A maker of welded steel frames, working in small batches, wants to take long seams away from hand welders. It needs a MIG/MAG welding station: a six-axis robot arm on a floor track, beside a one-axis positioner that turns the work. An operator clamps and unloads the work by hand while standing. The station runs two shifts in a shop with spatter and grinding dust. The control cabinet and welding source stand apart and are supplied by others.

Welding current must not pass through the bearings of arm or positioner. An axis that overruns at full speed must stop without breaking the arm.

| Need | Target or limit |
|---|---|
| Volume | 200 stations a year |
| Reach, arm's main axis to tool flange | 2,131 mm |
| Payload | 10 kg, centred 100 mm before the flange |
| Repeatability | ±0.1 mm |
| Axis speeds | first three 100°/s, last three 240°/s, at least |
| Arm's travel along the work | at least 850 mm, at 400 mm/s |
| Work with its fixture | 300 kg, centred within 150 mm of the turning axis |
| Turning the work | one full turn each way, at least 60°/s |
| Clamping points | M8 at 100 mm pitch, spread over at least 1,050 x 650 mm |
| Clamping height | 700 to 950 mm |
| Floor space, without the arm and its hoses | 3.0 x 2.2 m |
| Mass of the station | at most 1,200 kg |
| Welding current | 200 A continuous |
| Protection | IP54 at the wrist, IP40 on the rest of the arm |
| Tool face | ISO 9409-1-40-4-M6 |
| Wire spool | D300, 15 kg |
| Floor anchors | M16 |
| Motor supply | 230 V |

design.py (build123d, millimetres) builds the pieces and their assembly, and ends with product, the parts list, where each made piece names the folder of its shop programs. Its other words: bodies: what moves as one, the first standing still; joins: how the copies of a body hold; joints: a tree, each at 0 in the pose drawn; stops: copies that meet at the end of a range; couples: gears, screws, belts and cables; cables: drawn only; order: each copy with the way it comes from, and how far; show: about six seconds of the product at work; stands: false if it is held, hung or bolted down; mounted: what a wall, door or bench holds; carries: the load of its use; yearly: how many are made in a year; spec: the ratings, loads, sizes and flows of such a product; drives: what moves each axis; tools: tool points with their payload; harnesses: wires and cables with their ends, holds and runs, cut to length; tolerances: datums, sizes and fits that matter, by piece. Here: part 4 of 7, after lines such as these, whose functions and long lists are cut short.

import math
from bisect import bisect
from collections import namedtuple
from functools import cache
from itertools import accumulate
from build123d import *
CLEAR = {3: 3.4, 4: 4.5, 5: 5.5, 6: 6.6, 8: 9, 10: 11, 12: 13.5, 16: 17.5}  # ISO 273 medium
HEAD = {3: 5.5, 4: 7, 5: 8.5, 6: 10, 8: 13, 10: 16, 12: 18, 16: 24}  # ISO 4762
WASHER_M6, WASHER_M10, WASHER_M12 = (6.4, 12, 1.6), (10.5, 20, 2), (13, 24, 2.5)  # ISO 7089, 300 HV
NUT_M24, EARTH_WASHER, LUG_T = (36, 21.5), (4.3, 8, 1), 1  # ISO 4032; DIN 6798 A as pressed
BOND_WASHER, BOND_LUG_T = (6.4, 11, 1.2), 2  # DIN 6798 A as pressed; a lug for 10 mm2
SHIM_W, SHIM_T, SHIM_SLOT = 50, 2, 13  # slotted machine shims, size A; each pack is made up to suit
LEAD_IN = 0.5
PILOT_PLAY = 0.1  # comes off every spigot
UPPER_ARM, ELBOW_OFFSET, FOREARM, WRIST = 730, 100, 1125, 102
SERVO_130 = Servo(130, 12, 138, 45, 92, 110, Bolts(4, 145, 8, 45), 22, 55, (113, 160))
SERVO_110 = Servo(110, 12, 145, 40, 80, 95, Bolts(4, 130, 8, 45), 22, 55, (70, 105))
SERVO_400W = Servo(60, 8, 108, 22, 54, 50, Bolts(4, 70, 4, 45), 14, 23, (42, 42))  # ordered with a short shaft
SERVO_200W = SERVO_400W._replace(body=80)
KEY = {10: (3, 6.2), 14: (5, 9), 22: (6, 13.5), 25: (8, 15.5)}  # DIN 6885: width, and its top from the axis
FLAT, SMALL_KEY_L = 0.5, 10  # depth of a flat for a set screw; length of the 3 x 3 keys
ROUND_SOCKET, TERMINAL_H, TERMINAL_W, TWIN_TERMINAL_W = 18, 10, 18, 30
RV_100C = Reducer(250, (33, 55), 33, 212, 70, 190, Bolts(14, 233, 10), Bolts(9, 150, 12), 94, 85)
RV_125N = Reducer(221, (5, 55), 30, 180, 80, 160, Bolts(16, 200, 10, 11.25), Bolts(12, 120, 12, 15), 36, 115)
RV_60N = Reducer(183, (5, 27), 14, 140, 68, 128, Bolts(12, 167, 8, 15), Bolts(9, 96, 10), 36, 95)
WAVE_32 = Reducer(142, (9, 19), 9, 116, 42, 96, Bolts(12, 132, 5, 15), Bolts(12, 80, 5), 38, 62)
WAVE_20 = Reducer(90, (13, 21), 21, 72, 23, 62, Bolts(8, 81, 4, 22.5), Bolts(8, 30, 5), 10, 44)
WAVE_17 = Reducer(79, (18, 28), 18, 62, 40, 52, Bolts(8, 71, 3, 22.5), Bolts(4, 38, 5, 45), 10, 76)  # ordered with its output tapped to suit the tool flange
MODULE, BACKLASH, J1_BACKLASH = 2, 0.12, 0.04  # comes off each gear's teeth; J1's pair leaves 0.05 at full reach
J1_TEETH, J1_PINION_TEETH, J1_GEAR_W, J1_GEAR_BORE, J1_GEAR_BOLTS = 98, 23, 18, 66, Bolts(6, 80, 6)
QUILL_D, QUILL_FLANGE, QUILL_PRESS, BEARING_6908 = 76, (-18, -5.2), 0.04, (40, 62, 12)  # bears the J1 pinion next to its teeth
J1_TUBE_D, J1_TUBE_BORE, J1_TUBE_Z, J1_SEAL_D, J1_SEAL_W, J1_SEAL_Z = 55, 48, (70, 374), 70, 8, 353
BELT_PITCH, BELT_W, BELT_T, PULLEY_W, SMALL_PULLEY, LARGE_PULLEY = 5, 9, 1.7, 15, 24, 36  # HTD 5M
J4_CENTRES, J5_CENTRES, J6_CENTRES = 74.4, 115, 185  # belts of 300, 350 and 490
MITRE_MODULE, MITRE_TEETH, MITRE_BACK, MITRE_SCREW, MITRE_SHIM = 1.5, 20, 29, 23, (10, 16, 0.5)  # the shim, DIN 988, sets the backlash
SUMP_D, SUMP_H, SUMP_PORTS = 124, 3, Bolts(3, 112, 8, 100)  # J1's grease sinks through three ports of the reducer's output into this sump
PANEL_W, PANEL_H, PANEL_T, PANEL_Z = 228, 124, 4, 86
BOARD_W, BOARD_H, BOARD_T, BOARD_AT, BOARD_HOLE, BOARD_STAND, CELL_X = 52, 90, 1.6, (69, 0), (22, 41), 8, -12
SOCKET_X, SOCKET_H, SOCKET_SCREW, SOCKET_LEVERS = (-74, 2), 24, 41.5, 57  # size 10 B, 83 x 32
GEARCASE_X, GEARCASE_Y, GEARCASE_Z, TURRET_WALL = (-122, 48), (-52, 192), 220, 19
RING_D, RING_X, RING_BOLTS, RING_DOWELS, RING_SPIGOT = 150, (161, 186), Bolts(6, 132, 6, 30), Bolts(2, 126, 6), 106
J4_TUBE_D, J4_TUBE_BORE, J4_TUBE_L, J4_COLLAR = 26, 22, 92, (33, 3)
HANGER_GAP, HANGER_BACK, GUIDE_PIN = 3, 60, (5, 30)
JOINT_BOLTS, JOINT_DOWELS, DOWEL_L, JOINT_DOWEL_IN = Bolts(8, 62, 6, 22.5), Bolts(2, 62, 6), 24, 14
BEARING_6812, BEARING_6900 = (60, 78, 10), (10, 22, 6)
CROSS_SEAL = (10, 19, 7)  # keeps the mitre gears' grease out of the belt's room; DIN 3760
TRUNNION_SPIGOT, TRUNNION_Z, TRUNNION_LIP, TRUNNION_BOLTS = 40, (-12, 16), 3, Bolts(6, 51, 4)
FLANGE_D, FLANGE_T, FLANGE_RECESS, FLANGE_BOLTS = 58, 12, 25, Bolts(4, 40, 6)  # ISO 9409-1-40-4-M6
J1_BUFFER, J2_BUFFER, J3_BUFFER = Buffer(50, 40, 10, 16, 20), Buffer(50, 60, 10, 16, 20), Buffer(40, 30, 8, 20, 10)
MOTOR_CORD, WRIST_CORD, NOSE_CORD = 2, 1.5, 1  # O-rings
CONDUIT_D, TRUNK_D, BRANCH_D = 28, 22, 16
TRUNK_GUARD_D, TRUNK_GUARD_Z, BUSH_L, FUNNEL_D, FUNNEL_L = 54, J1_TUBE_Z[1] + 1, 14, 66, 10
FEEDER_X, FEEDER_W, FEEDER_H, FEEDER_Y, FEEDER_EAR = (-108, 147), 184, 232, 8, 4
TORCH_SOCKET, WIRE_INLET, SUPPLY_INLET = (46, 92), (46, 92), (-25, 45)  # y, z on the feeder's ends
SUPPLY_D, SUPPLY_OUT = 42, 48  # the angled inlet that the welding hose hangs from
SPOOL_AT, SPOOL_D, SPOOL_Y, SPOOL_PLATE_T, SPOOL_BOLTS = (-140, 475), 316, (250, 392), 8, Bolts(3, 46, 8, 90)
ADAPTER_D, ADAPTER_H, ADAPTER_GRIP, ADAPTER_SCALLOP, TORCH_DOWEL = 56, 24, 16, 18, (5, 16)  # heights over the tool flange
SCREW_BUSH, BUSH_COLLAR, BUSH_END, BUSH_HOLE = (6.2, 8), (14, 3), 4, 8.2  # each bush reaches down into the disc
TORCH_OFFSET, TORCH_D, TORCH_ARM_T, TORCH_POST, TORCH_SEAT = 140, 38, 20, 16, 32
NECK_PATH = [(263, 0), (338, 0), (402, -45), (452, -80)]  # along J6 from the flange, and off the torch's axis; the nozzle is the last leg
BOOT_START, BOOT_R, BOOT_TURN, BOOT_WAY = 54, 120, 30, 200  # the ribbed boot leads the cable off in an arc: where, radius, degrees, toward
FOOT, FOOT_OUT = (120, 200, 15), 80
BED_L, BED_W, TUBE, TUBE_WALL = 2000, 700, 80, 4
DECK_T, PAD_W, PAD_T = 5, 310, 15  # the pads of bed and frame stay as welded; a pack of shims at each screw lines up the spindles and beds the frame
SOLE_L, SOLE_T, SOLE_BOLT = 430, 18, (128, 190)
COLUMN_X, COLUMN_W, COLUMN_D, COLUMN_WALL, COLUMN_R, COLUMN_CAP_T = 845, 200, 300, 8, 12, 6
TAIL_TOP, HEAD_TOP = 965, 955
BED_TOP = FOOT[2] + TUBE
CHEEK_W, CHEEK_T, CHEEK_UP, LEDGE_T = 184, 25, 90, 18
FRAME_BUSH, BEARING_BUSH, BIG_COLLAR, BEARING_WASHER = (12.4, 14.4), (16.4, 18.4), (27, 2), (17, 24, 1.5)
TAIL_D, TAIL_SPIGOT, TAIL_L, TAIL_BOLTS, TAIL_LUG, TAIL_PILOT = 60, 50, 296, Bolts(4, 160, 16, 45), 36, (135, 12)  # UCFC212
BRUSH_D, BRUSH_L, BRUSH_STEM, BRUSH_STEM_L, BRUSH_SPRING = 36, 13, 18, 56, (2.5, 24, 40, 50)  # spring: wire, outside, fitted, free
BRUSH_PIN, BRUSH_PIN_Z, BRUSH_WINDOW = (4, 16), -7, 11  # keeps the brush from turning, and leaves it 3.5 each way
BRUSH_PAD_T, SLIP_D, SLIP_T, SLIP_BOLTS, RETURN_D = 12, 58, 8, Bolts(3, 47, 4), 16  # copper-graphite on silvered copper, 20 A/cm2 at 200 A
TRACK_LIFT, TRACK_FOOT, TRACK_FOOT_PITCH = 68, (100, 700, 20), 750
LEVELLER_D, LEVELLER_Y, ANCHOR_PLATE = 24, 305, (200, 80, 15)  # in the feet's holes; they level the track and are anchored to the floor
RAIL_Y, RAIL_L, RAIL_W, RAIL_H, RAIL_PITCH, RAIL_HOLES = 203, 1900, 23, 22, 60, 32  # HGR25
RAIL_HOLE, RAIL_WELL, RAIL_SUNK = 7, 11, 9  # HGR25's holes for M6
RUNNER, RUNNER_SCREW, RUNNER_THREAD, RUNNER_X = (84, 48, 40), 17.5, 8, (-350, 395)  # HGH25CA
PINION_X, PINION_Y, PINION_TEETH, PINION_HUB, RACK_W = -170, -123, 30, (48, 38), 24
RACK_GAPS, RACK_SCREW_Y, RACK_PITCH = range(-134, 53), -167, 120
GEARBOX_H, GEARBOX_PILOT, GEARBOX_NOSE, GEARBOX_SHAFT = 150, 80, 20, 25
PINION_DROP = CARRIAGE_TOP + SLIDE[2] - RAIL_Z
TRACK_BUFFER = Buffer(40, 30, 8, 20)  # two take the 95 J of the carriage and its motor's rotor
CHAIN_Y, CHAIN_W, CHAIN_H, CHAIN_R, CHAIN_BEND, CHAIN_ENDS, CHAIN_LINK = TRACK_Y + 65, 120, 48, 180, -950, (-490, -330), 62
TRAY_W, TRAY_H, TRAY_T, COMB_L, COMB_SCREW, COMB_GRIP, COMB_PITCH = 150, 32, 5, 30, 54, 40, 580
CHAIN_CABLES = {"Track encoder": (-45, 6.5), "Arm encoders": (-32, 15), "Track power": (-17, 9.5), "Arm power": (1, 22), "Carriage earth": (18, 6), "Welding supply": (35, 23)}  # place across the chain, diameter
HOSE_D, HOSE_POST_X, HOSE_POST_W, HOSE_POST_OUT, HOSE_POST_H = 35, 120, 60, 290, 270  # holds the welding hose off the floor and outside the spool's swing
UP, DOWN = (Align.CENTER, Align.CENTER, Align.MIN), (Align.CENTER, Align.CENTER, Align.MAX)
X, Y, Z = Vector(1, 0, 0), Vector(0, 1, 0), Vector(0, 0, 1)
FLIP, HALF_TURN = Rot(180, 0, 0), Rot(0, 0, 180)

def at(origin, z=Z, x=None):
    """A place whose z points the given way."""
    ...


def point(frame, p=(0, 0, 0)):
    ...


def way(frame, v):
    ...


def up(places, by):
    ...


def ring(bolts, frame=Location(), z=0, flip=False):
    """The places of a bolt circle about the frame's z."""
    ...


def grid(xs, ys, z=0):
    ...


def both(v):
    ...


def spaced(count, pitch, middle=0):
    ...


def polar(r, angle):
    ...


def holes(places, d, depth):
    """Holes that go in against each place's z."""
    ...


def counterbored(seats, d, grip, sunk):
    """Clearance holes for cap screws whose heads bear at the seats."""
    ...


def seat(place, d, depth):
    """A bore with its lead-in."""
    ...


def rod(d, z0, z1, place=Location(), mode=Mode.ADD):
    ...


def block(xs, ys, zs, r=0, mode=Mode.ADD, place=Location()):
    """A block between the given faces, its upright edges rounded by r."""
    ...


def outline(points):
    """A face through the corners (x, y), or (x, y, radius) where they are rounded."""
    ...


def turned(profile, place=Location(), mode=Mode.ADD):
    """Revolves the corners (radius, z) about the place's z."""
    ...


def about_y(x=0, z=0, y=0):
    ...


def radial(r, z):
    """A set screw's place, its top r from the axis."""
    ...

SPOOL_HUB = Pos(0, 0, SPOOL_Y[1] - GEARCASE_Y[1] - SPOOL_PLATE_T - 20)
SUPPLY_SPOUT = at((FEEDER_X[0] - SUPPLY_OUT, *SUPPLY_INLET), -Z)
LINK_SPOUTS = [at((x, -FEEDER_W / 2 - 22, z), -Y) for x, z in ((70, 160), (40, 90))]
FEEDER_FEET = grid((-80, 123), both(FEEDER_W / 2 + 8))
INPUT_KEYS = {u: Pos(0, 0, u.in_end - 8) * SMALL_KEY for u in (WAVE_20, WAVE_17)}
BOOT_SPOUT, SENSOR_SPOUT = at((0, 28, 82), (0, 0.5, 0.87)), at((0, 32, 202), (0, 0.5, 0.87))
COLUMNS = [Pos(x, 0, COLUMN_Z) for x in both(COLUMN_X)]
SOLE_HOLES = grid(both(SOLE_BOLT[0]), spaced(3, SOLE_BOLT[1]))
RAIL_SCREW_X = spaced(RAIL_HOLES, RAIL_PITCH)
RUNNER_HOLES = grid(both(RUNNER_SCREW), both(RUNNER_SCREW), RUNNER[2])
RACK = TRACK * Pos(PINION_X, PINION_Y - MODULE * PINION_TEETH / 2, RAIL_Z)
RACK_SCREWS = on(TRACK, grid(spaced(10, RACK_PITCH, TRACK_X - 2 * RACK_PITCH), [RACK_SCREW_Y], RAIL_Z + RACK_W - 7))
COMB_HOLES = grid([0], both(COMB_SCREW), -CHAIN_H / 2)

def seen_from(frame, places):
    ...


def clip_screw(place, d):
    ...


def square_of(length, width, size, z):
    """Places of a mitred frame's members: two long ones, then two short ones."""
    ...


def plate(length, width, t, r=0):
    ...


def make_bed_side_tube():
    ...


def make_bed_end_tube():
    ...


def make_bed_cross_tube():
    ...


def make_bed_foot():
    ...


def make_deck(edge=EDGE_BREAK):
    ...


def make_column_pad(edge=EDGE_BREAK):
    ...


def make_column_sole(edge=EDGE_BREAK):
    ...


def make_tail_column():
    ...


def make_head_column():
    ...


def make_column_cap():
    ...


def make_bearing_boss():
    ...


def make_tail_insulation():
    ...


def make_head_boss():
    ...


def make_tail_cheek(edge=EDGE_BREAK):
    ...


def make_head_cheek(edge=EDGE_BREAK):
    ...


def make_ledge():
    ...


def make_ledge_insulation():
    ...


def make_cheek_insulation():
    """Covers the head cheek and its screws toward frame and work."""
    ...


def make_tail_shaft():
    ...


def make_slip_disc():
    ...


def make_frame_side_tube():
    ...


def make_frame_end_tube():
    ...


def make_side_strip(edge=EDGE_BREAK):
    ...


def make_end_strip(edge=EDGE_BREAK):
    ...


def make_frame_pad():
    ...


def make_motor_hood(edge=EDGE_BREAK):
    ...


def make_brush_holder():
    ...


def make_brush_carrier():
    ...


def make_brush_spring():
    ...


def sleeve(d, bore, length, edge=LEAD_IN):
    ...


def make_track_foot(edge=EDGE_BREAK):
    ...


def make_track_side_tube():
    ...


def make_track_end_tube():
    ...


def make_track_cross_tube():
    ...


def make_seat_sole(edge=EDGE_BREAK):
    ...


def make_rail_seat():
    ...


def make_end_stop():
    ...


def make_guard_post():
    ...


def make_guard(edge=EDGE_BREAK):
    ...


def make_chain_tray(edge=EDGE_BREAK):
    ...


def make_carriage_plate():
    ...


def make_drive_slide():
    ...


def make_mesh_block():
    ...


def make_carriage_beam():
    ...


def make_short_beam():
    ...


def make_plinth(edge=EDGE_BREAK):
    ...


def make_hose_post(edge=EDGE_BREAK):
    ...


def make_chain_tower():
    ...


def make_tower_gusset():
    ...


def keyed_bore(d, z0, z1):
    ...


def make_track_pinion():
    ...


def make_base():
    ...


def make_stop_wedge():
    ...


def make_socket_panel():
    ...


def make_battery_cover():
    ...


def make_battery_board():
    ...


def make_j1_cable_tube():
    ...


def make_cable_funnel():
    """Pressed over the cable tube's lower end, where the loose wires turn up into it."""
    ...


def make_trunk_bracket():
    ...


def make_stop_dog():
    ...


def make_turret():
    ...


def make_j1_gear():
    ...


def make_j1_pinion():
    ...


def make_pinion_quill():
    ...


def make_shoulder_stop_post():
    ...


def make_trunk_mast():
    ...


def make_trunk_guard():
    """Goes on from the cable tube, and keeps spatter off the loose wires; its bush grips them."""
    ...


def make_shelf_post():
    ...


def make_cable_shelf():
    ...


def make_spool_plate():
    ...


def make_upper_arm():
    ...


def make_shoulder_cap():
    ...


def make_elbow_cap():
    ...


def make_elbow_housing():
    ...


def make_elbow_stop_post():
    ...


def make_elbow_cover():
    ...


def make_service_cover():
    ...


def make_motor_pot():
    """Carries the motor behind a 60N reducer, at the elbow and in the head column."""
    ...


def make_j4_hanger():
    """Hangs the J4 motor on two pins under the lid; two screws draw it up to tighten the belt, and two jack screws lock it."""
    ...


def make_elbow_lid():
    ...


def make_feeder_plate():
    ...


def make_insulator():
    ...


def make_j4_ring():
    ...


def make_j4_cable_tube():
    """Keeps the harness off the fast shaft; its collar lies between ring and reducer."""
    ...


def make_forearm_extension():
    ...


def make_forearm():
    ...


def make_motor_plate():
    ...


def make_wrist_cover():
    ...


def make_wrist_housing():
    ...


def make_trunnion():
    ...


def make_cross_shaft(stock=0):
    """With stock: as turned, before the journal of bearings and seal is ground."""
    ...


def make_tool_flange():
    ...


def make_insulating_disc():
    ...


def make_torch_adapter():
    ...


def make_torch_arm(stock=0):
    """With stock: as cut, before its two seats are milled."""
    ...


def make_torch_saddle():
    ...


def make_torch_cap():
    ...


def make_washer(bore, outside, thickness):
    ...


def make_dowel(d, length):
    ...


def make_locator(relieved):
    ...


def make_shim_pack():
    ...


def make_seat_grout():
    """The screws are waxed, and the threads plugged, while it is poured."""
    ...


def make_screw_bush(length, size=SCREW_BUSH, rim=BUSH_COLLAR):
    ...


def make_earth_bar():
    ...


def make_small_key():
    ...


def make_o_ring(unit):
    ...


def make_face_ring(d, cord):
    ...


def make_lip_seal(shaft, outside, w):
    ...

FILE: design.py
def make_open_bearing_ring(size, outer):
    """The balls are a ridge on the inner ring, and their cage a band in the outer one."""
    bore, outside, width = size
    track = bore + 0.32 * (outside - bore)
    with BuildPart() as bearing:
        if outer:
            add(sleeve(outside, bore, width, 0.3))
            race(track, 0, width, 0.04, Mode.SUBTRACT)
            holes([Pos(0, 0, width), FLIP], bore + 0.7 * (outside - bore), 1.5)
        else:
            race(track, 0, width)
            rod(bore, 0, width, mode=Mode.SUBTRACT)
    return bearing.part


def make_bearing_ring(size, outer):
    bore, outside, width = size
    race = bore + 0.32 * (outside - bore)
    return sleeve(outside, race + 0.1, width, 0.3) if outer else sleeve(race, bore, width, 0)


def race(d, z0, z1, play=0, mode=Mode.ADD):
    """A journal inside a unit, with a ridge for its bearing."""
    r, middle = d / 2 + play, (z0 + z1) / 2
    turned([(0, z0), (r, z0), (r, middle - 2 - play), (r + 2, middle - 2 - play), (r + 2, middle + 2 + play), (r, middle + 2 + play), (r, z1), (0, z1)], mode=mode)


def make_floating_bearing_ring(size, outer):
    """The row of balls, drawn as a ridge in the raceway, holds the outer ring along its axis."""
    bore, outside, width = size
    land = bore + (outside - bore) / 3
    with BuildPart() as bearing:
        if outer:
            rod(outside, 0, width)
            chamfer(bearing.edges().filter_by(GeomType.CIRCLE), 0.3)
            race(land, 0, width, 0.05, Mode.SUBTRACT)
        else:
            race(land, 0, width)
            rod(bore, 0, width, mode=Mode.SUBTRACT)
    return bearing.part


def servo_rooms(s):
    """Where the windings, the brake and the encoder lie along the shaft."""
    return (s.flange + 4, 0.62 * s.body), (0.62 * s.body + 3, s.body - 9), (s.body + 1, s.body + s.cap - 6)


def servo_sockets(s):
    """Mouths of the power and the encoder socket; z is the way that the plug comes out."""
    if s.frame == 130:
        return [at((s.frame / 2 + ROUND_SOCKET, 0, s.sockets[0]), X, Z), at((s.cap_d / 2 + ROUND_SOCKET, 0, s.sockets[1]), X, Z)]
    if s.frame == 60:  # side by side and toward the tail, so that the motor passes its window with the plugs in
        return [at(((s.frame + TERMINAL_H) / 2 + 0.5, y, z), Z, Y) for y, z in zip(both(TWIN_TERMINAL_W / 4), s.sockets)]
    return [at(((s.frame + TERMINAL_H) / 2 + 0.5, TERMINAL_W / 2, z), Y, Z) for z in s.sockets]


@cache
def make_servo_stator(s):
    half, notch = s.frame / 2, s.bolts.pcd / 2 * math.sqrt(0.5) - HEAD[s.bolts.d] / 2 - 2
    windings, brake, encoder = servo_rooms(s)
    spigot = 3 if s.frame == 60 else 5
    corner = [(half, notch - 3), (half - 2, notch), (notch, notch, 4), (notch, half - 2), (notch - 3, half)]
    with BuildPart() as stator:
        plate(s.frame, s.frame, s.flange, s.frame / 12)
        extrude(outline([(x * c - y * n, x * n + y * c, *r) for c, n in ((1, 0), (0, 1), (-1, 0), (0, -1)) for x, y, *r in corner]), s.body)
        turned([(0, -3), (s.shaft, -3), (s.shaft + 1, -spigot), ((s.pilot - PILOT_PLAY) / 2 - LEAD_IN, -spigot), ((s.pilot - PILOT_PLAY) / 2, LEAD_IN - spigot), ((s.pilot - PILOT_PLAY) / 2, 0), (0, 0)])
        turned([(0, s.body), (s.cap_d / 2, s.body), (s.cap_d / 2, s.body + s.cap, 5), (0, s.body + s.cap)])
        if s.frame == 130:  # ribs along the stator's shell, and its seam to the brake's
            for turn in (0, 90, 180, 270):
                side = Rot(0, 0, turn) * radial(half, 0)
                for x in spaced(3, 26):
                    block((x - 7, x + 7), (windings[0] + 4, windings[1] - 4), (-2.5, 0), 3, Mode.SUBTRACT, side)
                block(both(half), (brake[0], brake[0] + 1), (-1, 0), 0, Mode.SUBTRACT, side)
        for mouth, d in zip(servo_sockets(s), (27, 21)):
            if s.frame == 130:
                rod(d, -ROUND_SOCKET - 3, 0, mouth)
            elif s.frame == 60:
                block((half - 1, half + TERMINAL_H), sorted((0, 2 * mouth.position.Y)), (mouth.position.Z - TERMINAL_W, mouth.position.Z))
            else:
                block((half - 1, half + TERMINAL_H), both(TERMINAL_W / 2), (mouth.position.Z - 9, mouth.position.Z + 9))
        rod(0.5 * s.frame, windings[0], brake[0], mode=Mode.SUBTRACT)
        rod(0.72 * s.frame, *brake, mode=Mode.SUBTRACT)
        rod(s.cap_d - 8, encoder[0], encoder[1] + 3, mode=Mode.SUBTRACT)
        race(s.shaft, -3, windings[0], 0.04, Mode.SUBTRACT)
        rod(s.shaft + 0.08, brake[1], encoder[0], mode=Mode.SUBTRACT)
        holes(ring(s.bolts, z=s.flange), CLEAR[s.bolts.d], s.flange)
    return stator.part


def keyed_shaft(d, z0, z1, key_l):
    width, top = KEY[d]
    turned([(0, z0), (d / 2 - LEAD_IN, z0), (d / 2, z0 + LEAD_IN), (d / 2, z1), (0, z1)])
    block((0, top), both(width / 2), (z0 + 1, z0 + 1 + key_l))


@cache
def make_servo_rotor(s):
    windings, brake, encoder = servo_rooms(s)
    with BuildPart() as rotor:
        keyed_shaft(s.shaft, -s.shaft_l, encoder[1] - 4, 0.65 * s.shaft_l)
        race(s.shaft, -3, windings[0])
        rod(0.5 * s.frame - 1.5, windings[0] + 2, windings[1])  # magnets
        rod(0.6 * s.frame, brake[0] + 4, brake[0] + 7)  # brake disc
    return rotor.part


@cache
def make_servo_brake(s):
    z0, z1 = servo_rooms(s)[1]
    with BuildPart() as brake:
        rod(0.72 * s.frame, z0, z1)
        rod(s.shaft + 4, z0, z1, mode=Mode.SUBTRACT)
        rod(0.6 * s.frame + 2, z0 + 3.7, z0 + 7.3, mode=Mode.SUBTRACT)
    return brake.part


@cache
def make_servo_encoder(s):
    z0, z1 = servo_rooms(s)[2]
    with BuildPart() as encoder:
        rod(min(s.cap_d - 14, 56), z0, z1)
        rod(s.shaft + 1, z0, z1 - 3, mode=Mode.SUBTRACT)
    return encoder.part


def o_ring_z(unit):
    return unit.flange[1] + 8


@cache
def make_reducer_case(u):
    r, nose = (u.pilot - PILOT_PLAY) / 2, min(u.flange[0], 5)
    with BuildPart() as case:
        turned([(0, nose), (r - LEAD_IN, nose), (r, nose + LEAD_IN), (r, u.length - LEAD_IN), (r - LEAD_IN, u.length), (0, u.length)])
        rod(u.od, *u.flange)
        race(u.out_d - PILOT_PLAY, 0, u.length, 0.04, Mode.SUBTRACT)
        holes(ring(u.case_bolts, z=u.flange[1]), CLEAR[u.case_bolts.d], u.flange[1] - u.flange[0])
        if u.flange[0] < u.head < u.flange[1]:
            holes(ring(u.case_bolts, z=u.head), HEAD[u.case_bolts.d] + 1, u.head)
        if u.od > 150:
            z = o_ring_z(u)
            turned([(u.pilot / 2 - 1.5, z - 1.4), (r, z - 1.4), (r, z + 1.4), (u.pilot / 2 - 1.5, z + 1.4)], mode=Mode.SUBTRACT)
    return case.part


@cache
def make_reducer_output(u):
    d = u.out_bolts.d
    with BuildPart() as output:
        race(u.out_d - PILOT_PLAY, 0, u.length)
        race(u.in_d, 6, u.length, 0.04, Mode.SUBTRACT)
        if u in (RV_100C, WAVE_32):
            rod(hollow_of(u), 0, 6, mode=Mode.SUBTRACT)
        if u == RV_100C:
            holes(ring(SUMP_PORTS, z=u.length), SUMP_PORTS.d, u.length)
        holes(ring(u.out_bolts, flip=True), d, 2.2 * d)
    return output.part


def hollow_of(u):
    return J1_TUBE_D + 4 if u == RV_100C else J4_TUBE_D + 3


@cache
def make_reducer_input(u):
    with BuildPart() as shaft:
        race(u.in_d, 7, u.length - 1)
        rod(u.in_d, u.length - 1, u.in_end)
        if u == RV_100C:
            rod(J1_GEAR_BORE - 0.04, u.in_end, u.in_end + 8)
            holes(ring(J1_GEAR_BOLTS, z=u.in_end), J1_GEAR_BOLTS.d, 15)
        elif u.od > 150:
            keyed_bore(SERVO_130.shaft, u.in_end - 47, u.in_end)
        elif u.in_d in KEY:
            add(INPUT_KEYS[u] * make_small_key(), mode=Mode.SUBTRACT)
        else:
            block((u.in_d / 2 - FLAT, u.in_d), both(u.in_d), (u.in_end - 13, u.in_end), mode=Mode.SUBTRACT)
        if u == WAVE_17:  # the mitre gear's shoulder
            rod(14, u.length + 0.5, WRIST - FLANGE_T - MITRE_BACK - MITRE_SHIM[2])
        if u in (RV_100C, WAVE_32):
            rod(hollow_of(u), 0, u.in_end + 8, mode=Mode.SUBTRACT)
    return shaft.part


def make_gearbox_case():
    s = SERVO_130
    with BuildPart() as case:
        plate(s.frame, s.frame, 22, 12)
        rod(118, 22, GEARBOX_H - 50)
        block(both(s.frame / 2), both(s.frame / 2), (GEARBOX_H - 50, GEARBOX_H), 14)
        rod(GEARBOX_PILOT - PILOT_PLAY, -GEARBOX_NOSE, 0)
        race(40, -GEARBOX_NOSE, 80, 0.04, Mode.SUBTRACT)
        race(36, 80, GEARBOX_H - 10, 0.04, Mode.SUBTRACT)
        seat(Pos(0, 0, GEARBOX_H), s.pilot, 10)
        holes([*ring(s.bolts, z=GEARBOX_H), *ring(s.bolts, flip=True)], 8, 18)
    return case.part


def make_gearbox_output():
    with BuildPart() as shaft:
        keyed_shaft(GEARBOX_SHAFT, -PINION_DROP, 0, PINION_HUB[1] - 2)
        rod(34, PINION_HUB[1] - PINION_DROP, 0)
        race(40, 0.5 - GEARBOX_NOSE, 79.5)
        rod(21, 55, 80, mode=Mode.SUBTRACT)
    return shaft.part


def make_gearbox_input():
    with BuildPart() as sun:
        race(36, 80.5, GEARBOX_H - 10.5)
        rod(20, 56, 81)
        keyed_bore(SERVO_130.shaft, GEARBOX_H - 57, GEARBOX_H)
    return sun.part


def pulley_r(teeth):
    return round(teeth * BELT_PITCH / (2 * math.pi) - 0.57, 2)


@cache
def make_pulley(teeth, bore, flanged=False):
    """Only a motor's pulley has flanges, so that its belt slides onto the other one from the side."""
    r = pulley_r(teeth)
    with BuildPart() as pulley:
        with BuildSketch():
            Circle(r)
            with PolarLocations(r - 0.6, teeth):
                Circle(1.55, mode=Mode.SUBTRACT)
        extrude(amount=PULLEY_W)
        if flanged:
            rod(2 * r + 6, 0, 2)
            rod(2 * r + 6, PULLEY_W - 2, PULLEY_W)
        keyed_bore(bore, 0, PULLEY_W) if bore in KEY else rod(bore, 0, PULLEY_W, mode=Mode.SUBTRACT)
        holes([radial(r, PULLEY_W / 2)], 4, r)
    return pulley.part


def pulley_screw(bore):
    return radial((KEY[bore][1] if bore in KEY else bore / 2 - FLAT) + 6, PULLEY_W / 2)


def make_belt(teeth, centres):
    """Round a pulley of so many teeth at the origin, and a small one on +X."""
    lean = math.degrees(math.acos((pulley_r(teeth) - pulley_r(SMALL_PULLEY)) / centres))
    with BuildPart() as belt:
        with BuildSketch(Plane.XY.offset((PULLEY_W - BELT_W) / 2)):
            for grow, mode in ((BELT_T, Mode.ADD), (0.02, Mode.SUBTRACT)):
                big = [polar(pulley_r(teeth) + grow, a) for a in (lean, 180, -lean)]
                small = [Vector(centres, 0) + polar(pulley_r(SMALL_PULLEY) + grow, a) for a in (-lean, 0, lean)]
                with BuildLine():
                    ThreePointArc(*big)
                    Line(big[2], small[0])
                    ThreePointArc(*small)
                    Line(small[2], big[0])
                make_face(mode=mode)
        extrude(amount=BELT_W)
    return belt.part


def make_mitre_gear():
    """Its cone's apex is the origin."""
    m, toe, slant = MITRE_MODULE, 0.72, math.sqrt(0.5)
    r = m * MITRE_TEETH / 2
    flank = [(-1.5 * m, 1.0 * m), (-0.6 * m, 0.9 * m), (0, 0.73 * m), (0.5 * m, 0.54 * m), (m, 0.3 * m)]  # height over the pitch cone, half width
    heel = [Vector(r + h * slant, w * side, r - h * slant) for side in both(1) for h, w in flank[::side]]
    tooth = Solid.make_loft([Wire.make_polygon([p * size for p in heel]) for size in (1, toe)], True)
    root = (r - 1.25 * m * slant, r + 1.25 * m * slant)
    with BuildPart() as gear:
        turned([(5, root[1] * 0.7), (root[0] * 0.7, root[1] * 0.7), (root[0] * 1.02, root[1] * 1.02), (root[0] * 1.02, 18), (10.5, 18), (10.5, MITRE_BACK - 1), (6.5, MITRE_BACK - 1), (6.5, MITRE_BACK), (5, MITRE_BACK)])
        with PolarLocations(0, MITRE_TEETH):
            add(tooth)
        keyed_bore(10, 0, MITRE_BACK)
        holes([radial(11, MITRE_SCREW)], 4, 11)
    return gear.part


@cache
def make_buffer(b):
    with BuildPart() as buffer:
        turned([(0, -b.stud_l), (b.stud / 2, -b.stud_l), (b.stud / 2, 0), (b.d / 2, 0), (b.d / 2, b.length, 3), (0, b.length)])
        if b.kn:  # the seams of the honeycomb's can, to the steel base and to the urethane face
            for z in (3, b.length - 4):
                turned([(b.d / 2 - 0.6, z), (b.d / 2, z - 0.6), (b.d / 2, z + 0.6)], mode=Mode.SUBTRACT)
    return buffer.part


def clip_axis(place, d):
    return place * at((0, 0, d / 2 + 2), X)


@cache
def make_clip(d):
    with BuildPart() as clip:
        rod(d + 3.6, -7, 7, clip_axis(Location(), d))
        block(both(7), (0, d / 2 + 15), (0, 2))
        rod(d, -7, 7, clip_axis(Location(), d), Mode.SUBTRACT)
        holes([clip_screw(Pos(0, 0, 2), d)], CLEAR[5], 2)
    return clip.part


def make_conduit_gland():
    with BuildPart() as gland:
        with BuildSketch():
            RegularPolygon(20, 6, major_radius=False)
        extrude(amount=7)
        turned([(0, -8), (16, -8), (16, 7), (18.5, 7), (18.5, 26, 2), (0, 26)])
        rod(25, -8, 26, mode=Mode.SUBTRACT)
        rod(CONDUIT_D, 2, 26, mode=Mode.SUBTRACT)
    return gland.part


def make_socket():
    with BuildPart() as socket:
        plate(2 * SOCKET_SCREW + 10, 43, 4, 4)
        block(both(29), both(16), (-12, 0), 2)
        for side in both(1):  # the two locking levers, and their pivots
            block(sorted((12 * side, 37.5 * side)), both(SOCKET_LEVERS / 2), (14, SOCKET_H - 1), 3)
            block(sorted((11 * side, 34.5 * side)), both(SOCKET_LEVERS / 2 - 3), (14, SOCKET_H - 1), mode=Mode.SUBTRACT)
            rod(7, *both(SOCKET_LEVERS / 2 - 1), about_y(17 * side, 18.5))
        plate(66, 41, SOCKET_H, 5)
        holes(grid(both(SOCKET_SCREW), both(16), 4), CLEAR[4], 4)
    return socket.part


def make_board_post():
    with BuildPart() as post:
        with BuildSketch():
            RegularPolygon(2.75, 6, major_radius=False)
        extrude(amount=BOARD_STAND)
        rod(3, -PANEL_T, 0)
        holes([Pos(0, 0, BOARD_STAND)], 3, 6)
    return post.part


def make_brush_pad():
    with BuildPart() as pad:
        rod(BRUSH_D - 0.5, -BRUSH_L - BRUSH_PAD_T, -BRUSH_L)
    return pad.part


def make_levelling_foot():
    length, width, t = ANCHOR_PLATE
    with BuildPart() as foot:
        plate(length, width, t, 8)
        turned([(0, t), (26, t), (20, t + 8), (0, t + 8)])
        with BuildSketch(Plane.XY.offset(t + 8)):
            RegularPolygon(15, 6, major_radius=False)
        extrude(amount=14)
        rod(LEVELLER_D, t, TRACK_LIFT + TRACK_FOOT[2])
        holes(grid(both(length / 2 - 22), [0], t), CLEAR[16], t)
    return foot.part


def make_lock_nut():
    across, height = NUT_M24
    with BuildPart() as nut:
        with BuildSketch():
            RegularPolygon(across / 2, 6, major_radius=False)
            Circle(LEVELLER_D / 2, mode=Mode.SUBTRACT)
        extrude(amount=height)
    return nut.part


def make_tail_housing():
    with BuildPart() as housing:
        turned([(0, 0), (97.5, 0), (97.5, 15, 3), (68, 15, 6), (64, 52, 8), (0, 52)])
        turned([(45, 0), (45, -TAIL_PILOT[1]), (TAIL_PILOT[0] / 2, -TAIL_PILOT[1]), (TAIL_PILOT[0] / 2, 0)])
        with Locations(*ring(TAIL_BOLTS)):
            Cylinder(16.5, TAIL_LUG, align=UP)
        race(78, 0, 52, 0.04, Mode.SUBTRACT)
        holes(ring(TAIL_BOLTS, z=TAIL_LUG), 19, TAIL_LUG)
    return housing.part


def make_tail_insert():
    with BuildPart() as insert:
        race(78, 4, 48)
        rod(78, 48, 69)
        rod(TAIL_D, 0, 69, mode=Mode.SUBTRACT)
        holes([radial(39, 61)], 8, 39)
    return insert.part


def rail_section(play=0):
    w, h = RAIL_W / 2 + play, RAIL_H + play
    side = [(w, -play), (w, 9 + play), (w - 3, 12 + play), (w - 3, 14 - play), (w, 17 - play), (w, h)]
    return Plane.YZ * outline(side + [(-y, z) for y, z in side[::-1]])


def make_rail():
    with BuildPart() as rail:
        extrude(rail_section(), RAIL_L / 2, both=True)
        holes(grid(RAIL_SCREW_X, [0], RAIL_H), RAIL_HOLE, RAIL_H)
        holes(grid(RAIL_SCREW_X, [0], RAIL_H), RAIL_WELL, RAIL_SUNK)
    return rail.part


def make_runner():
    length, width, height = RUNNER
    with BuildPart() as runner:
        block(both(length / 2), both(width / 2), (5.5, height), 2)
        extrude(rail_section(0.04), length, both=True, mode=Mode.SUBTRACT)
        holes(RUNNER_HOLES, 6, RUNNER_THREAD)
    return runner.part


def make_rack():
    pitch, slope = math.pi * MODULE, math.tan(math.radians(20))
    gap = [(side * (pitch / 4 + y * slope), y) for side in both(1) for y in (-1.25 * MODULE, MODULE)[::side]]
    teeth = [(k * pitch + x, y) for k in RACK_GAPS for x, y in gap][1:-1]
    with BuildPart() as rack:
        extrude(outline([*teeth, (teeth[-1][0], MODULE - RACK_W), (teeth[0][0], MODULE - RACK_W)]), RACK_W)
        counterbored(seen_from(RACK, RACK_SCREWS), 6, RACK_W, 7)
    return rack.part


def make_energy_chain(moving):
    """The links that travel, or those that lie in the tray. The bend is about the origin; Z runs across it."""
    low, high = (x - CHAIN_BEND for x in CHAIN_ENDS)

    def band(half, past=0):
        a, b = CHAIN_R + half, CHAIN_R - half
        with BuildSketch(mode=Mode.PRIVATE) as side:
            with BuildLine():
                ThreePointArc((0, a), (-a, 0), (0, -a))
                Polyline((0, -a), (low + past, -a), (low + past, -b), (0, -b))
                ThreePointArc((0, -b), (-b, 0), (0, b))
                Polyline((0, b), (high + past, b), (high + past, a), (0, a))
            make_face()
        return side.sketch

    pins = [*(Pos(x, -CHAIN_R) for x in range(CHAIN_LINK, low, CHAIN_LINK)), *(Pos(x, CHAIN_R) for x in range(CHAIN_LINK, high, CHAIN_LINK)),
            *(Rot(0, 0, a) * Pos(0, CHAIN_R) for a in range(0, 181, 20))]
    with BuildPart() as chain:
        extrude(band(CHAIN_H / 2), CHAIN_W / 2, both=True)
        extrude(band(CHAIN_H / 2 - 5, 1), CHAIN_W / 2 - 8, both=True, mode=Mode.SUBTRACT)
        with Locations(*pins):
            Box(0.55 * CHAIN_LINK, CHAIN_H + 10, CHAIN_W - 16, mode=Mode.SUBTRACT)
            Cylinder(8, CHAIN_W, mode=Mode.SUBTRACT)
        block((CHAIN_LINK / 2, low), (-2 * CHAIN_R, 0), both(CHAIN_W), mode=Mode.SUBTRACT if moving else Mode.INTERSECT)
    return chain.part


def make_cable_comb():
    with BuildPart() as comb:
        block(both(COMB_L / 2), both(CHAIN_W / 2), both(CHAIN_H / 2), 2)
        for y, d in CHAIN_CABLES.values():
            rod(d, -COMB_L, COMB_L, at((0, y, 0), X), Mode.SUBTRACT)
        counterbored(up(COMB_HOLES, COMB_GRIP), 5, COMB_GRIP, CHAIN_H - COMB_GRIP)
    return comb.part


def make_wire_feeder():
    (back, front), half, top = FEEDER_X, FEEDER_W / 2, FEEDER_H
    face, tail = at((front, 0, 0), X), at((back, 0, 0), X)
    with BuildPart() as feeder:
        extrude(tail * outline([(-half, 0), (half, 0), (half, top - 38, 6), (half - 42, top, 6), (42 - half, top, 6), (-half, top - 38, 6)]), front - back)
        for foot in FEEDER_FEET:
            block(both(14), both(10), (0, FEEDER_EAR), 4, place=foot)
        holes(up(FEEDER_FEET, FEEDER_EAR), CLEAR[6], FEEDER_EAR)
        turned([(34, 0), (55, 0), (53, 4), (36, 4)], face * Pos(0, 158))  # bezel of the inching button
        turned([(0, 0), (10, 0), (9, 14, 2), (0, 14)], face * Pos(half - 14, 116))  # gas test knob
        rod(7, 0, 2, face * Pos(-8, 84))
        turned([(0, 0), (26, 0), (24, 3), (0, 4)], face * Pos(0, 158))
        turned([(0, 0), (24, 0), (24, 14), (20, 16), (20, 34, 3), (0, 34)], face * Pos(*TORCH_SOCKET))
        with BuildSketch(Plane(face)) as swing:
            SlotArc(Edge.make_three_point_arc((-56, 76), (-20, 52), (20, 54)), 7)
        extrude(swing.sketch, -3, mode=Mode.SUBTRACT)
        for x in (back + 50, front - 50):  # hinges
            for y in both(half - 48):
                rod(11, x - 20, x + 20, at((0, y, top + 1), X))
        block((-10, 22), (half - 4, half), (30, 70), mode=Mode.SUBTRACT)  # latch
        block((back + 40, front - 36), (-half - 14, -half), (6, top - 42), 3)  # side door and its screws
        for z in spaced(4, 48, top / 2 - 18):
            rod(7, 0, 2.5, at((front - 48, -half - 14, z), -Y))
        block((-40, 10), (-half - 32, -half), (6, 72), 3)  # cover of the current's terminal, and its screws
        for z in (20, 58):
            rod(7, 0, 2.5, at((-15, -half - 32, z), -Y))
        rod(16, -18, 0, tail * Pos(*WIRE_INLET))
        rod(SUPPLY_D, -62, 0, SUPPLY_SPOUT)
        rod(SUPPLY_D - 6, 0, SUPPLY_OUT + 1, at(SUPPLY_SPOUT.position + Z * 40, X))
        for spout in LINK_SPOUTS:
            rod(12, -10, 0, spout)
    return feeder.part


def spool_span():
    """The case's two ends, from the face of its plate."""
    return [y - GEARCASE_Y[1] - SPOOL_PLATE_T for y in SPOOL_Y]


def make_spool_holder():
    r, (z0, z1) = SPOOL_D / 2, spool_span()
    with BuildPart() as holder:
        turned([(0, 0), (35, 0), (35, z0), (r, z0, 6), (r, z0 + 30), (r - 3, z0 + 30), (r - 3, z0 + 3, 3), (35, z0 + 3), (35, z0 + 16), (25.5, z0 + 16), (25.5, z1 - 20), (0, z1 - 20)])
        holes([*ring(SPOOL_BOLTS, flip=True), SPOOL_HUB], SPOOL_BOLTS.d, 20)
    return holder.part

def make_spool_lid():
    r, (z0, z1) = SPOOL_D / 2, spool_span()
    with BuildPart() as lid:
        turned([(r - 3, z0 + 30), (r + 2, z0 + 30), (r + 2, z0 + 38), (r, z0 + 38), (r - 1, z1, 14), (0, z1), (0, z1 - 20), (26, z1 - 20), (26, z1 - 22.5), (35, z1 - 22.5), (35, z1 - 3), (r - 4, z1 - 3, 11)])
        turned([(r - 26, z1), (r - 16, z1), (r - 18, z1 + 2), (r - 24, z1 + 2)])  # rim of the face
        for turn in (-55, 125):  # two latches between their guard ribs
            latch = Rot(0, 0, turn) * radial(r - 2, z0 + 30)
            block(both(14), (0, 46), (0, 9), 4, place=latch)
            for side in both(24):
                block((side - 2, side + 2), (0, 92), (0, 8), 1.5, place=latch)
        counterbored(up([SPOOL_HUB], 11), 8, 11, 9)
    return lid.part


def make_wire_spool():
    z = spool_span()[0] + 16
    with BuildPart() as spool:  # D300
        turned([(26, z), (150, z), (150, z + 5), (140, z + 5), (140, z + 98), (150, z + 98), (150, z + 103), (26, z + 103)])
    return spool.part


def make_torch_body():
    r = TORCH_D / 2
    with BuildPart() as torch:
        turned([(0, 104), (r, 104), (r, 144), (0, 144)])
        rod(20, 144, 166)
        turned([(0, 166), (20, 166), (20, 208, 4), (15, 216), (15, 222), (19, 222), (19, 230), (14, 230), (14, 236), (0, 236)])
        extrude(Plane.YZ * outline([(15, 172), (30, 172, 3), (33, 200, 3), (15, 204)]), 9, both=True)  # the shock sensor's switch
        extrude(Plane.XZ * outline([(14, 167), (28, 167, 6), (30, 222, 10), (14, 234)]), 12, both=True)  # the sensor's side bow
        rod(9, -10, 0, SENSOR_SPOUT)
    return torch.part


def make_torch_nut(z0, z1, bore):
    with BuildPart() as nut:
        with BuildSketch(Plane.XY.offset(z0)):
            RegularPolygon(16.5, 6, major_radius=False)
        extrude(amount=z1 - z0)
        turned([(bore / 2, z0), (16, z0), (20, z0 + 3), (20, z1 - 3), (16, z1), (bore / 2, z1)], mode=Mode.INTERSECT)
    return nut.part


def along_boot(angle):
    return Rot(0, 0, BOOT_WAY) * Pos(BOOT_R, 0, BOOT_START) * Rot(0, -angle, 0) * Pos(-BOOT_R, 0, 0)


def make_torch_boot():
    with BuildPart() as boot:
        revolve(along_boot(0) * Face(Wire.make_circle(17.5)), Axis(point(along_boot(0), (BOOT_R, 0, 0)), way(along_boot(0), -Y)), BOOT_TURN)
        for angle in range(5, BOOT_TURN + 1, 5):
            turned([(0, 1), (17, 1), (20, 3), (20, 7), (17, 9), (0, 9)], along_boot(angle))
        rod(TORCH_D, BOOT_START, 84)
        rod(11, -20, 0, BOOT_SPOUT)
    return boot.part


def neck_point(k):
    return Vector(0, NECK_PATH[k][1], NECK_PATH[k][0])


def make_torch_neck():
    with BuildPart() as neck:
        with BuildLine() as path:
            FilletPolyline(*map(neck_point, range(3)), radius=80)
        with BuildSketch(Plane.XY.offset(NECK_PATH[0][0])):
            Circle(9.5)
        sweep(path=path.line)
    return neck.part


def make_torch_nozzle():
    way = neck_point(3) - neck_point(2)
    with BuildPart() as nozzle:
        turned([(0, 0), (10.5, 0), (10.5, way.length - 14), (9, way.length), (7.5, way.length), (7.5, 25), (3, 25), (3, way.length - 2), (0.6, way.length - 1), (0.6, way.length + 10), (0, way.length + 10)],
               at(neck_point(2), way.normalized()))
    return nozzle.part


PENDANT_FACE = Pos(14, 12, 79) * Rot(2, 3, 0)
PENDANT_SPOUT = PENDANT_FACE * at((124, -60, -30), X)


def make_pendant_case():
    plan = outline([(-88, -150, 45), (104, -135, 40), (104, 125, 40), (-40, 150, 50), (-112, 150, 32), (-112, 40, 80)])
    rim, key_switch = plan.face().outer_wire(), PENDANT_FACE * Pos(-20, 116)
    with BuildPart() as case:
        turned([(0, 0), (80, 0, 2), (81, 6), (77, 8), (81, 10), (82, 16), (78, 18), (82, 20), (84, 48), (0, 48)])  # hand grip
        with BuildPart() as shell:
            extrude(PENDANT_FACE * plan, -50)
            fillet([edge for face in shell.faces().sort_by(SortBy.AREA)[-2:] for edge in face.edges()], 9)
            extrude(PENDANT_FACE * Pos(0, 0, -18) * Face(rim.offset_2d(1), [rim.offset_2d(-1.5)]), -1.5, mode=Mode.SUBTRACT)  # seam of the two halves
        turned([(0, -22), (10, -22), (10, -12), (8, -12), (6, 0), (0, 0)], PENDANT_SPOUT)  # the cable's gland
        rod(24, 0, 6, key_switch)
        block(both(2), both(9), (6, 18), 1, place=key_switch)
    return case.part


def make_pendant_bezel():
    with BuildPart() as bezel:
        block((-66, 84), (-112, 84), (0, 3), 14)
        block((-50, 50), (-98, 70), (0, 3), 3, Mode.SUBTRACT)
        for y in spaced(8, 21, -14):  # axis keys
            block((58, 76), (y - 7, y + 7), (3, 4.5), 3)
    return bezel.part


def make_pendant_screen():
    with BuildPart() as screen:
        block((-50, 50), (-98, 70), (0, 1.5), 3)
    return screen.part


def make_stop_button():
    with BuildPart() as button:
        turned([(0, 0), (27, 0), (27, 10, 2), (22, 10), (22, 3), (11, 3), (11, 10), (18, 10), (18, 18, 4), (0, 19)])
    return button.part


def make_work_clamp():
    with BuildPart() as clamp:
        extrude(outline([(0, -12, 6), (64, -30, 8), (104, -4, 20), (146, 108, 5), (128, 116, 5), (88, 16, 20), (52, 8, 6), (36, 122, 6), (8, 122, 6), (14, 30, 10), (0, 20, 4)]), 22)
        for x, y in ((34, 0), (94, 6)):
            rod(14, 22, 25, Pos(x, y))
        turned([(0, 22), (14, 22), (14, 28), (9, 28), (9, 36, 2), (0, 36)], Pos(23, 96))  # the cable's stud and nut
        for a, b in (((46, -7), (80, -10)), ((106, 34), (133, 102))):  # beads pressed into jaw and handle
            with BuildSketch(Plane.XY.offset(22)) as bead:
                SlotCenterPoint((Vector(a) + Vector(b)) / 2, b, 8)
            extrude(bead.sketch, -3, mode=Mode.SUBTRACT)
    return clamp.part


# ---------------------------------------------------------------- assembly

if __name__ == "__main__":
    bed_side_tube = make_bed_side_tube()
    bed_cross_tube = make_bed_cross_tube()
    bed_end_tube = make_bed_end_tube()
    bed_foot = make_bed_foot()
    column_pad = make_column_pad()
    deck = make_deck()
    shim_pack = make_shim_pack()
    column_sole = make_column_sole()
    column_cap = make_column_cap()
    tail_column = make_tail_column()
    bearing_boss = make_bearing_boss()
    head_column = make_head_column()
    head_boss = make_head_boss()
    washer_m12 = make_washer(*WASHER_M12)
    motor_pot = make_motor_pot()
    head_reducer_case = make_reducer_case(RV_60N)
    head_reducer_output = make_reducer_output(RV_60N)
    head_reducer_input = make_reducer_input(RV_60N)
    pot_o_ring = make_o_ring(RV_60N)
    motor_o_ring_95 = make_face_ring(SERVO_110.pilot, MOTOR_CORD)
    servo_110_stator = make_servo_stator(SERVO_110)
    servo_110_rotor = make_servo_rotor(SERVO_110)
    servo_110_brake = make_servo_brake(SERVO_110)
    servo_110_encoder = make_servo_encoder(SERVO_110)
    ledge = make_ledge()
    ledge_insulation = make_ledge_insulation()
    cheek_insulation = make_cheek_insulation()
    tail_insulation = make_tail_insulation()
    frame_bush = make_screw_bush(LEDGE_T + 2, FRAME_BUSH, BIG_COLLAR)
    bearing_bush = make_screw_bush(TAIL_LUG + 14, BEARING_BUSH, BIG_COLLAR)
    bearing_washer = make_washer(*BEARING_WASHER)
    head_cheek = make_head_cheek()
    tail_bearing_housing = make_tail_housing()
    tail_bearing_insert = make_tail_insert()
    tail_cheek = make_tail_cheek()
    tail_shaft = make_tail_shaft()
    slip_disc = make_slip_disc()
    frame_side_tube = make_frame_side_tube()
    frame_end_tube = make_frame_end_tube()
    frame_pad = make_frame_pad()
    side_strip = make_side_strip()
    end_strip = make_end_strip()
    brush_holder = make_brush_holder()
    brush_spring = make_brush_spring()
    brush_carrier = make_brush_carrier()
    brush_pad = make_brush_pad()
    return_clip = make_clip(RETURN_D)
    brush_pin = make_dowel(*BRUSH_PIN)
    washer_m6 = make_washer(*WASHER_M6)
    conduit_gland = make_conduit_gland()
    earth_washer = make_washer(*EARTH_WASHER)
    motor_hood = make_motor_hood()
    track_side_tube = make_track_side_tube()
    track_cross_tube = make_track_cross_tube()
    track_end_tube = make_track_end_tube()
    track_foot = make_track_foot()
    levelling_foot = make_levelling_foot()
    lock_nut = make_lock_nut()
    seat_sole = make_seat_sole()
    rail_seat = make_rail_seat()
    seat_grout = make_seat_grout()
    end_stop = make_end_stop()
    guard_post = make_guard_post()
    chain_tray = make_chain_tray()
    rail = make_rail()
    runner = make_runner()
    rack = make_rack()
    buffer = make_buffer(TRACK_BUFFER)
    cable_comb = make_cable_comb()
    carriage_plate = make_carriage_plate()
    carriage_beam = make_carriage_beam()
    short_beam = make_short_beam()
    plinth = make_plinth()
    base_pin = make_locator(False)
    base_diamond_pin = make_locator(True)
    bond_washer = make_washer(*BOND_WASHER)
    drive_slide = make_drive_slide()
    mesh_block = make_mesh_block()
    hose_post = make_hose_post()
    hose_clip = make_clip(HOSE_D)
    gearbox_case = make_gearbox_case()
    gearbox_output = make_gearbox_output()
    gearbox_input = make_gearbox_input()
    track_pinion = make_track_pinion()
    servo_130_stator = make_servo_stator(SERVO_130)
    servo_130_rotor = make_servo_rotor(SERVO_130)
    servo_130_brake = make_servo_brake(SERVO_130)
    servo_130_encoder = make_servo_encoder(SERVO_130)
    chain_tower = make_chain_tower()
    tower_gusset = make_tower_gusset()
    chain_lower_run = make_energy_chain(False)
    energy_chain = make_energy_chain(True)
    guard = make_guard()
    turret = make_turret()
    lip_seal = make_lip_seal(J1_TUBE_D, J1_SEAL_D, J1_SEAL_W)
    j1_reducer_case = make_reducer_case(RV_100C)
    j1_reducer_output = make_reducer_output(RV_100C)
    j1_reducer_input = make_reducer_input(RV_100C)
    j1_o_ring = make_o_ring(RV_100C)
    j1_gear = make_j1_gear()
    stop_dog = make_stop_dog()
    j1_buffer = make_buffer(J1_BUFFER)
    base = make_base()
    stop_wedge = make_stop_wedge()
    j1_cable_tube = make_j1_cable_tube()
    cable_funnel = make_cable_funnel()
    trunk_bracket = make_trunk_bracket()
    earth_bar = make_earth_bar()
    motor_o_ring_110 = make_face_ring(SERVO_130.pilot, MOTOR_CORD)
    j1_pinion = make_j1_pinion()
    pinion_quill = make_pinion_quill()
    pinion_bearing_inner_ring = make_open_bearing_ring(BEARING_6908, False)
    pinion_bearing_outer_ring = make_open_bearing_ring(BEARING_6908, True)
    j2_reducer_case = make_reducer_case(RV_125N)
    j2_reducer_output = make_reducer_output(RV_125N)
    j2_reducer_input = make_reducer_input(RV_125N)
    j2_o_ring = make_o_ring(RV_125N)
    shoulder_stop_post = make_shoulder_stop_post()
    j2_buffer = make_buffer(J2_BUFFER)
    j3_buffer = make_buffer(J3_BUFFER)
    washer_m10 = make_washer(*WASHER_M10)
    upper_arm = make_upper_arm()
    elbow_housing = make_elbow_housing()
    j4_reducer_case = make_reducer_case(WAVE_32)
    j4_reducer_output = make_reducer_output(WAVE_32)
    j4_reducer_input = make_reducer_input(WAVE_32)
    j4_pulley = make_pulley(LARGE_PULLEY, 38)
    elbow_lid = make_elbow_lid()
    j4_hanger = make_j4_hanger()
    guide_pin = make_dowel(*GUIDE_PIN)
    j4_servo_stator = make_servo_stator(SERVO_400W)
    j4_servo_rotor = make_servo_rotor(SERVO_400W)
    j4_servo_brake = make_servo_brake(SERVO_400W)
    j4_servo_encoder = make_servo_encoder(SERVO_400W)
    motor_pulley = make_pulley(SMALL_PULLEY, 14, True)
    j4_belt = make_belt(LARGE_PULLEY, J4_CENTRES)
    elbow_tie_bar = make_dowel(8, 80)
    elbow_stop_post = make_elbow_stop_post()
    j4_ring = make_j4_ring()
    j4_cable_tube = make_j4_cable_tube()
    dowel = make_dowel(RING_DOWELS.d, DOWEL_L)
    forearm_extension = make_forearm_extension()
    forearm = make_forearm()
    wrist_housing = make_wrist_housing()
    wrist_o_ring = make_face_ring(TRUNNION_SPIGOT, WRIST_CORD)
    j5_reducer_case = make_reducer_case(WAVE_20)
    j5_reducer_output = make_reducer_output(WAVE_20)
    j5_reducer_input = make_reducer_input(WAVE_20)
    trunnion = make_trunnion()
    cross_seal = make_lip_seal(*CROSS_SEAL)
    far_bearing_inner_ring = make_floating_bearing_ring(BEARING_6812, False)
    far_bearing_outer_ring = make_floating_bearing_ring(BEARING_6812, True)
    cross_bearing_outer_ring = make_bearing_ring(BEARING_6900, True)
    cross_bearing_inner_ring = make_bearing_ring(BEARING_6900, False)
    cross_shaft = make_cross_shaft()
    small_key = make_small_key()
    mitre_shim = make_washer(MITRE_SHIM[0] + 0.1, *MITRE_SHIM[1:])
    mitre_gear = make_mitre_gear()
    wrist_pulley = make_pulley(SMALL_PULLEY, 10)
    nose_o_ring = make_face_ring(WAVE_17.pilot, NOSE_CORD)
    j6_reducer_case = make_reducer_case(WAVE_17)
    j6_reducer_output = make_reducer_output(WAVE_17)
    j6_reducer_input = make_reducer_input(WAVE_17)
    tool_flange = make_tool_flange()
    flange_dowel = make_dowel(6, 12)
    tie_bar = make_dowel(6, 60)
    shelf_post = make_shelf_post()
    cable_shelf = make_cable_shelf()
    trunk_mast = make_trunk_mast()
    trunk_guard = make_trunk_guard()
    cable_bush = sleeve(J1_TUBE_BORE + 0.8, TRUNK_D, BUSH_L)
    spool_plate = make_spool_plate()
    spool_holder = make_spool_holder()
    wire_spool = make_wire_spool()
    spool_lid = make_spool_lid()
    trunk_clip = make_clip(TRUNK_D)
    conduit_clip = make_clip(CONDUIT_D)
    branch_clip = make_clip(BRANCH_D)
    motor_plate = make_motor_plate()
    wrist_servo_stator = make_servo_stator(SERVO_200W)
    wrist_servo_rotor = make_servo_rotor(SERVO_200W)
    wrist_servo_brake = make_servo_brake(SERVO_200W)
    wrist_servo_encoder = make_servo_encoder(SERVO_200W)
    j5_belt = make_belt(SMALL_PULLEY, J5_CENTRES)
    j6_belt = make_belt(SMALL_PULLEY, J6_CENTRES)
    socket_panel = make_socket_panel()
    power_socket = make_socket()
    board_post = make_board_post()
    battery_cover = make_battery_cover()
    battery_board = make_battery_board()
    shoulder_cap = make_shoulder_cap()
    elbow_cap = make_elbow_cap()
    elbow_cover = make_elbow_cover()
    service_cover = make_service_cover()
    wrist_cover = make_wrist_cover()
    feeder_plate = make_feeder_plate()
    insulator = make_insulator()
    wire_feeder = make_wire_feeder()
    insulating_disc = make_insulating_disc()
    short_screw_bush = make_screw_bush(ADAPTER_GRIP - BUSH_END)
    long_screw_bush = make_screw_bush(ADAPTER_H + TORCH_POST - BUSH_END)
    torch_adapter = make_torch_adapter()
    torch_arm = make_torch_arm()
    torch_dowel = make_dowel(*TORCH_DOWEL)
    torch_saddle = make_torch_saddle()
    torch_body = make_torch_body()
    torch_boot = make_torch_boot()
    torch_cable_nut = make_torch_nut(84, 104, 0)
    torch_lock_nut = make_torch_nut(144, 166, 20)
    torch_neck_nut = make_torch_nut(236, NECK_PATH[0][0], 0)
    torch_neck = make_torch_neck()
    torch_nozzle = make_torch_nozzle()
    torch_cap = make_torch_cap()
    pendant_case = make_pendant_case()
    pendant_bezel = make_pendant_bezel()
    pendant_screen = make_pendant_screen()
    stop_button = make_stop_button()
    work_clamp = make_work_clamp()

    assembly = Compound(children=[
        *[p * bed_side_tube for p in square_of(BED_L, BED_W, TUBE, BED_TOP - TUBE / 2)[:2]],  # Bed side tube
        *[Pos(x, 0, BED_TOP - TUBE / 2) * Rot(0, 0, 90) * bed_cross_tube for x in spaced(3, BED_L / 2 - PAD_W)],  # Bed cross tube
        *[p * bed_end_tube for p in square_of(BED_L, BED_W, TUBE, BED_TOP - TUBE / 2)[2:]],  # Bed end tube
        *[turn * Pos(x, (FOOT[1] - BED_W) / 2 - FOOT_OUT, FOOT[2] * (x > 0)) * Rot(0, 180 * (x > 0), 0) * bed_foot for turn in (Location(), HALF_TURN) for x in both(COLUMN_X - 10)],  # Bed foot
        *[p * column_pad for p in up(COLUMNS, -SOLE_T - SHIM_T - PAD_T)],  # Column pad
        Pos(0, 0, BED_TOP) * deck,  # Deck-1
        *[column * hole * Rot(0, 0, 180 * (hole.position.X > 0)) * shim_pack for column in up(COLUMNS, -SOLE_T - SHIM_T) for hole in SOLE_HOLES],  # Shim pack
        *[p * column_sole for p in up(COLUMNS, -SOLE_T)],  # Column sole
        *[p * column_cap for p in [Pos(-COLUMN_X, 0, TAIL_TOP - COLUMN_CAP_T), Pos(COLUMN_X, 0, HEAD_TOP - COLUMN_CAP_T)]],  # Column cap
        COLUMNS[0] * tail_column,  # Tail column-1
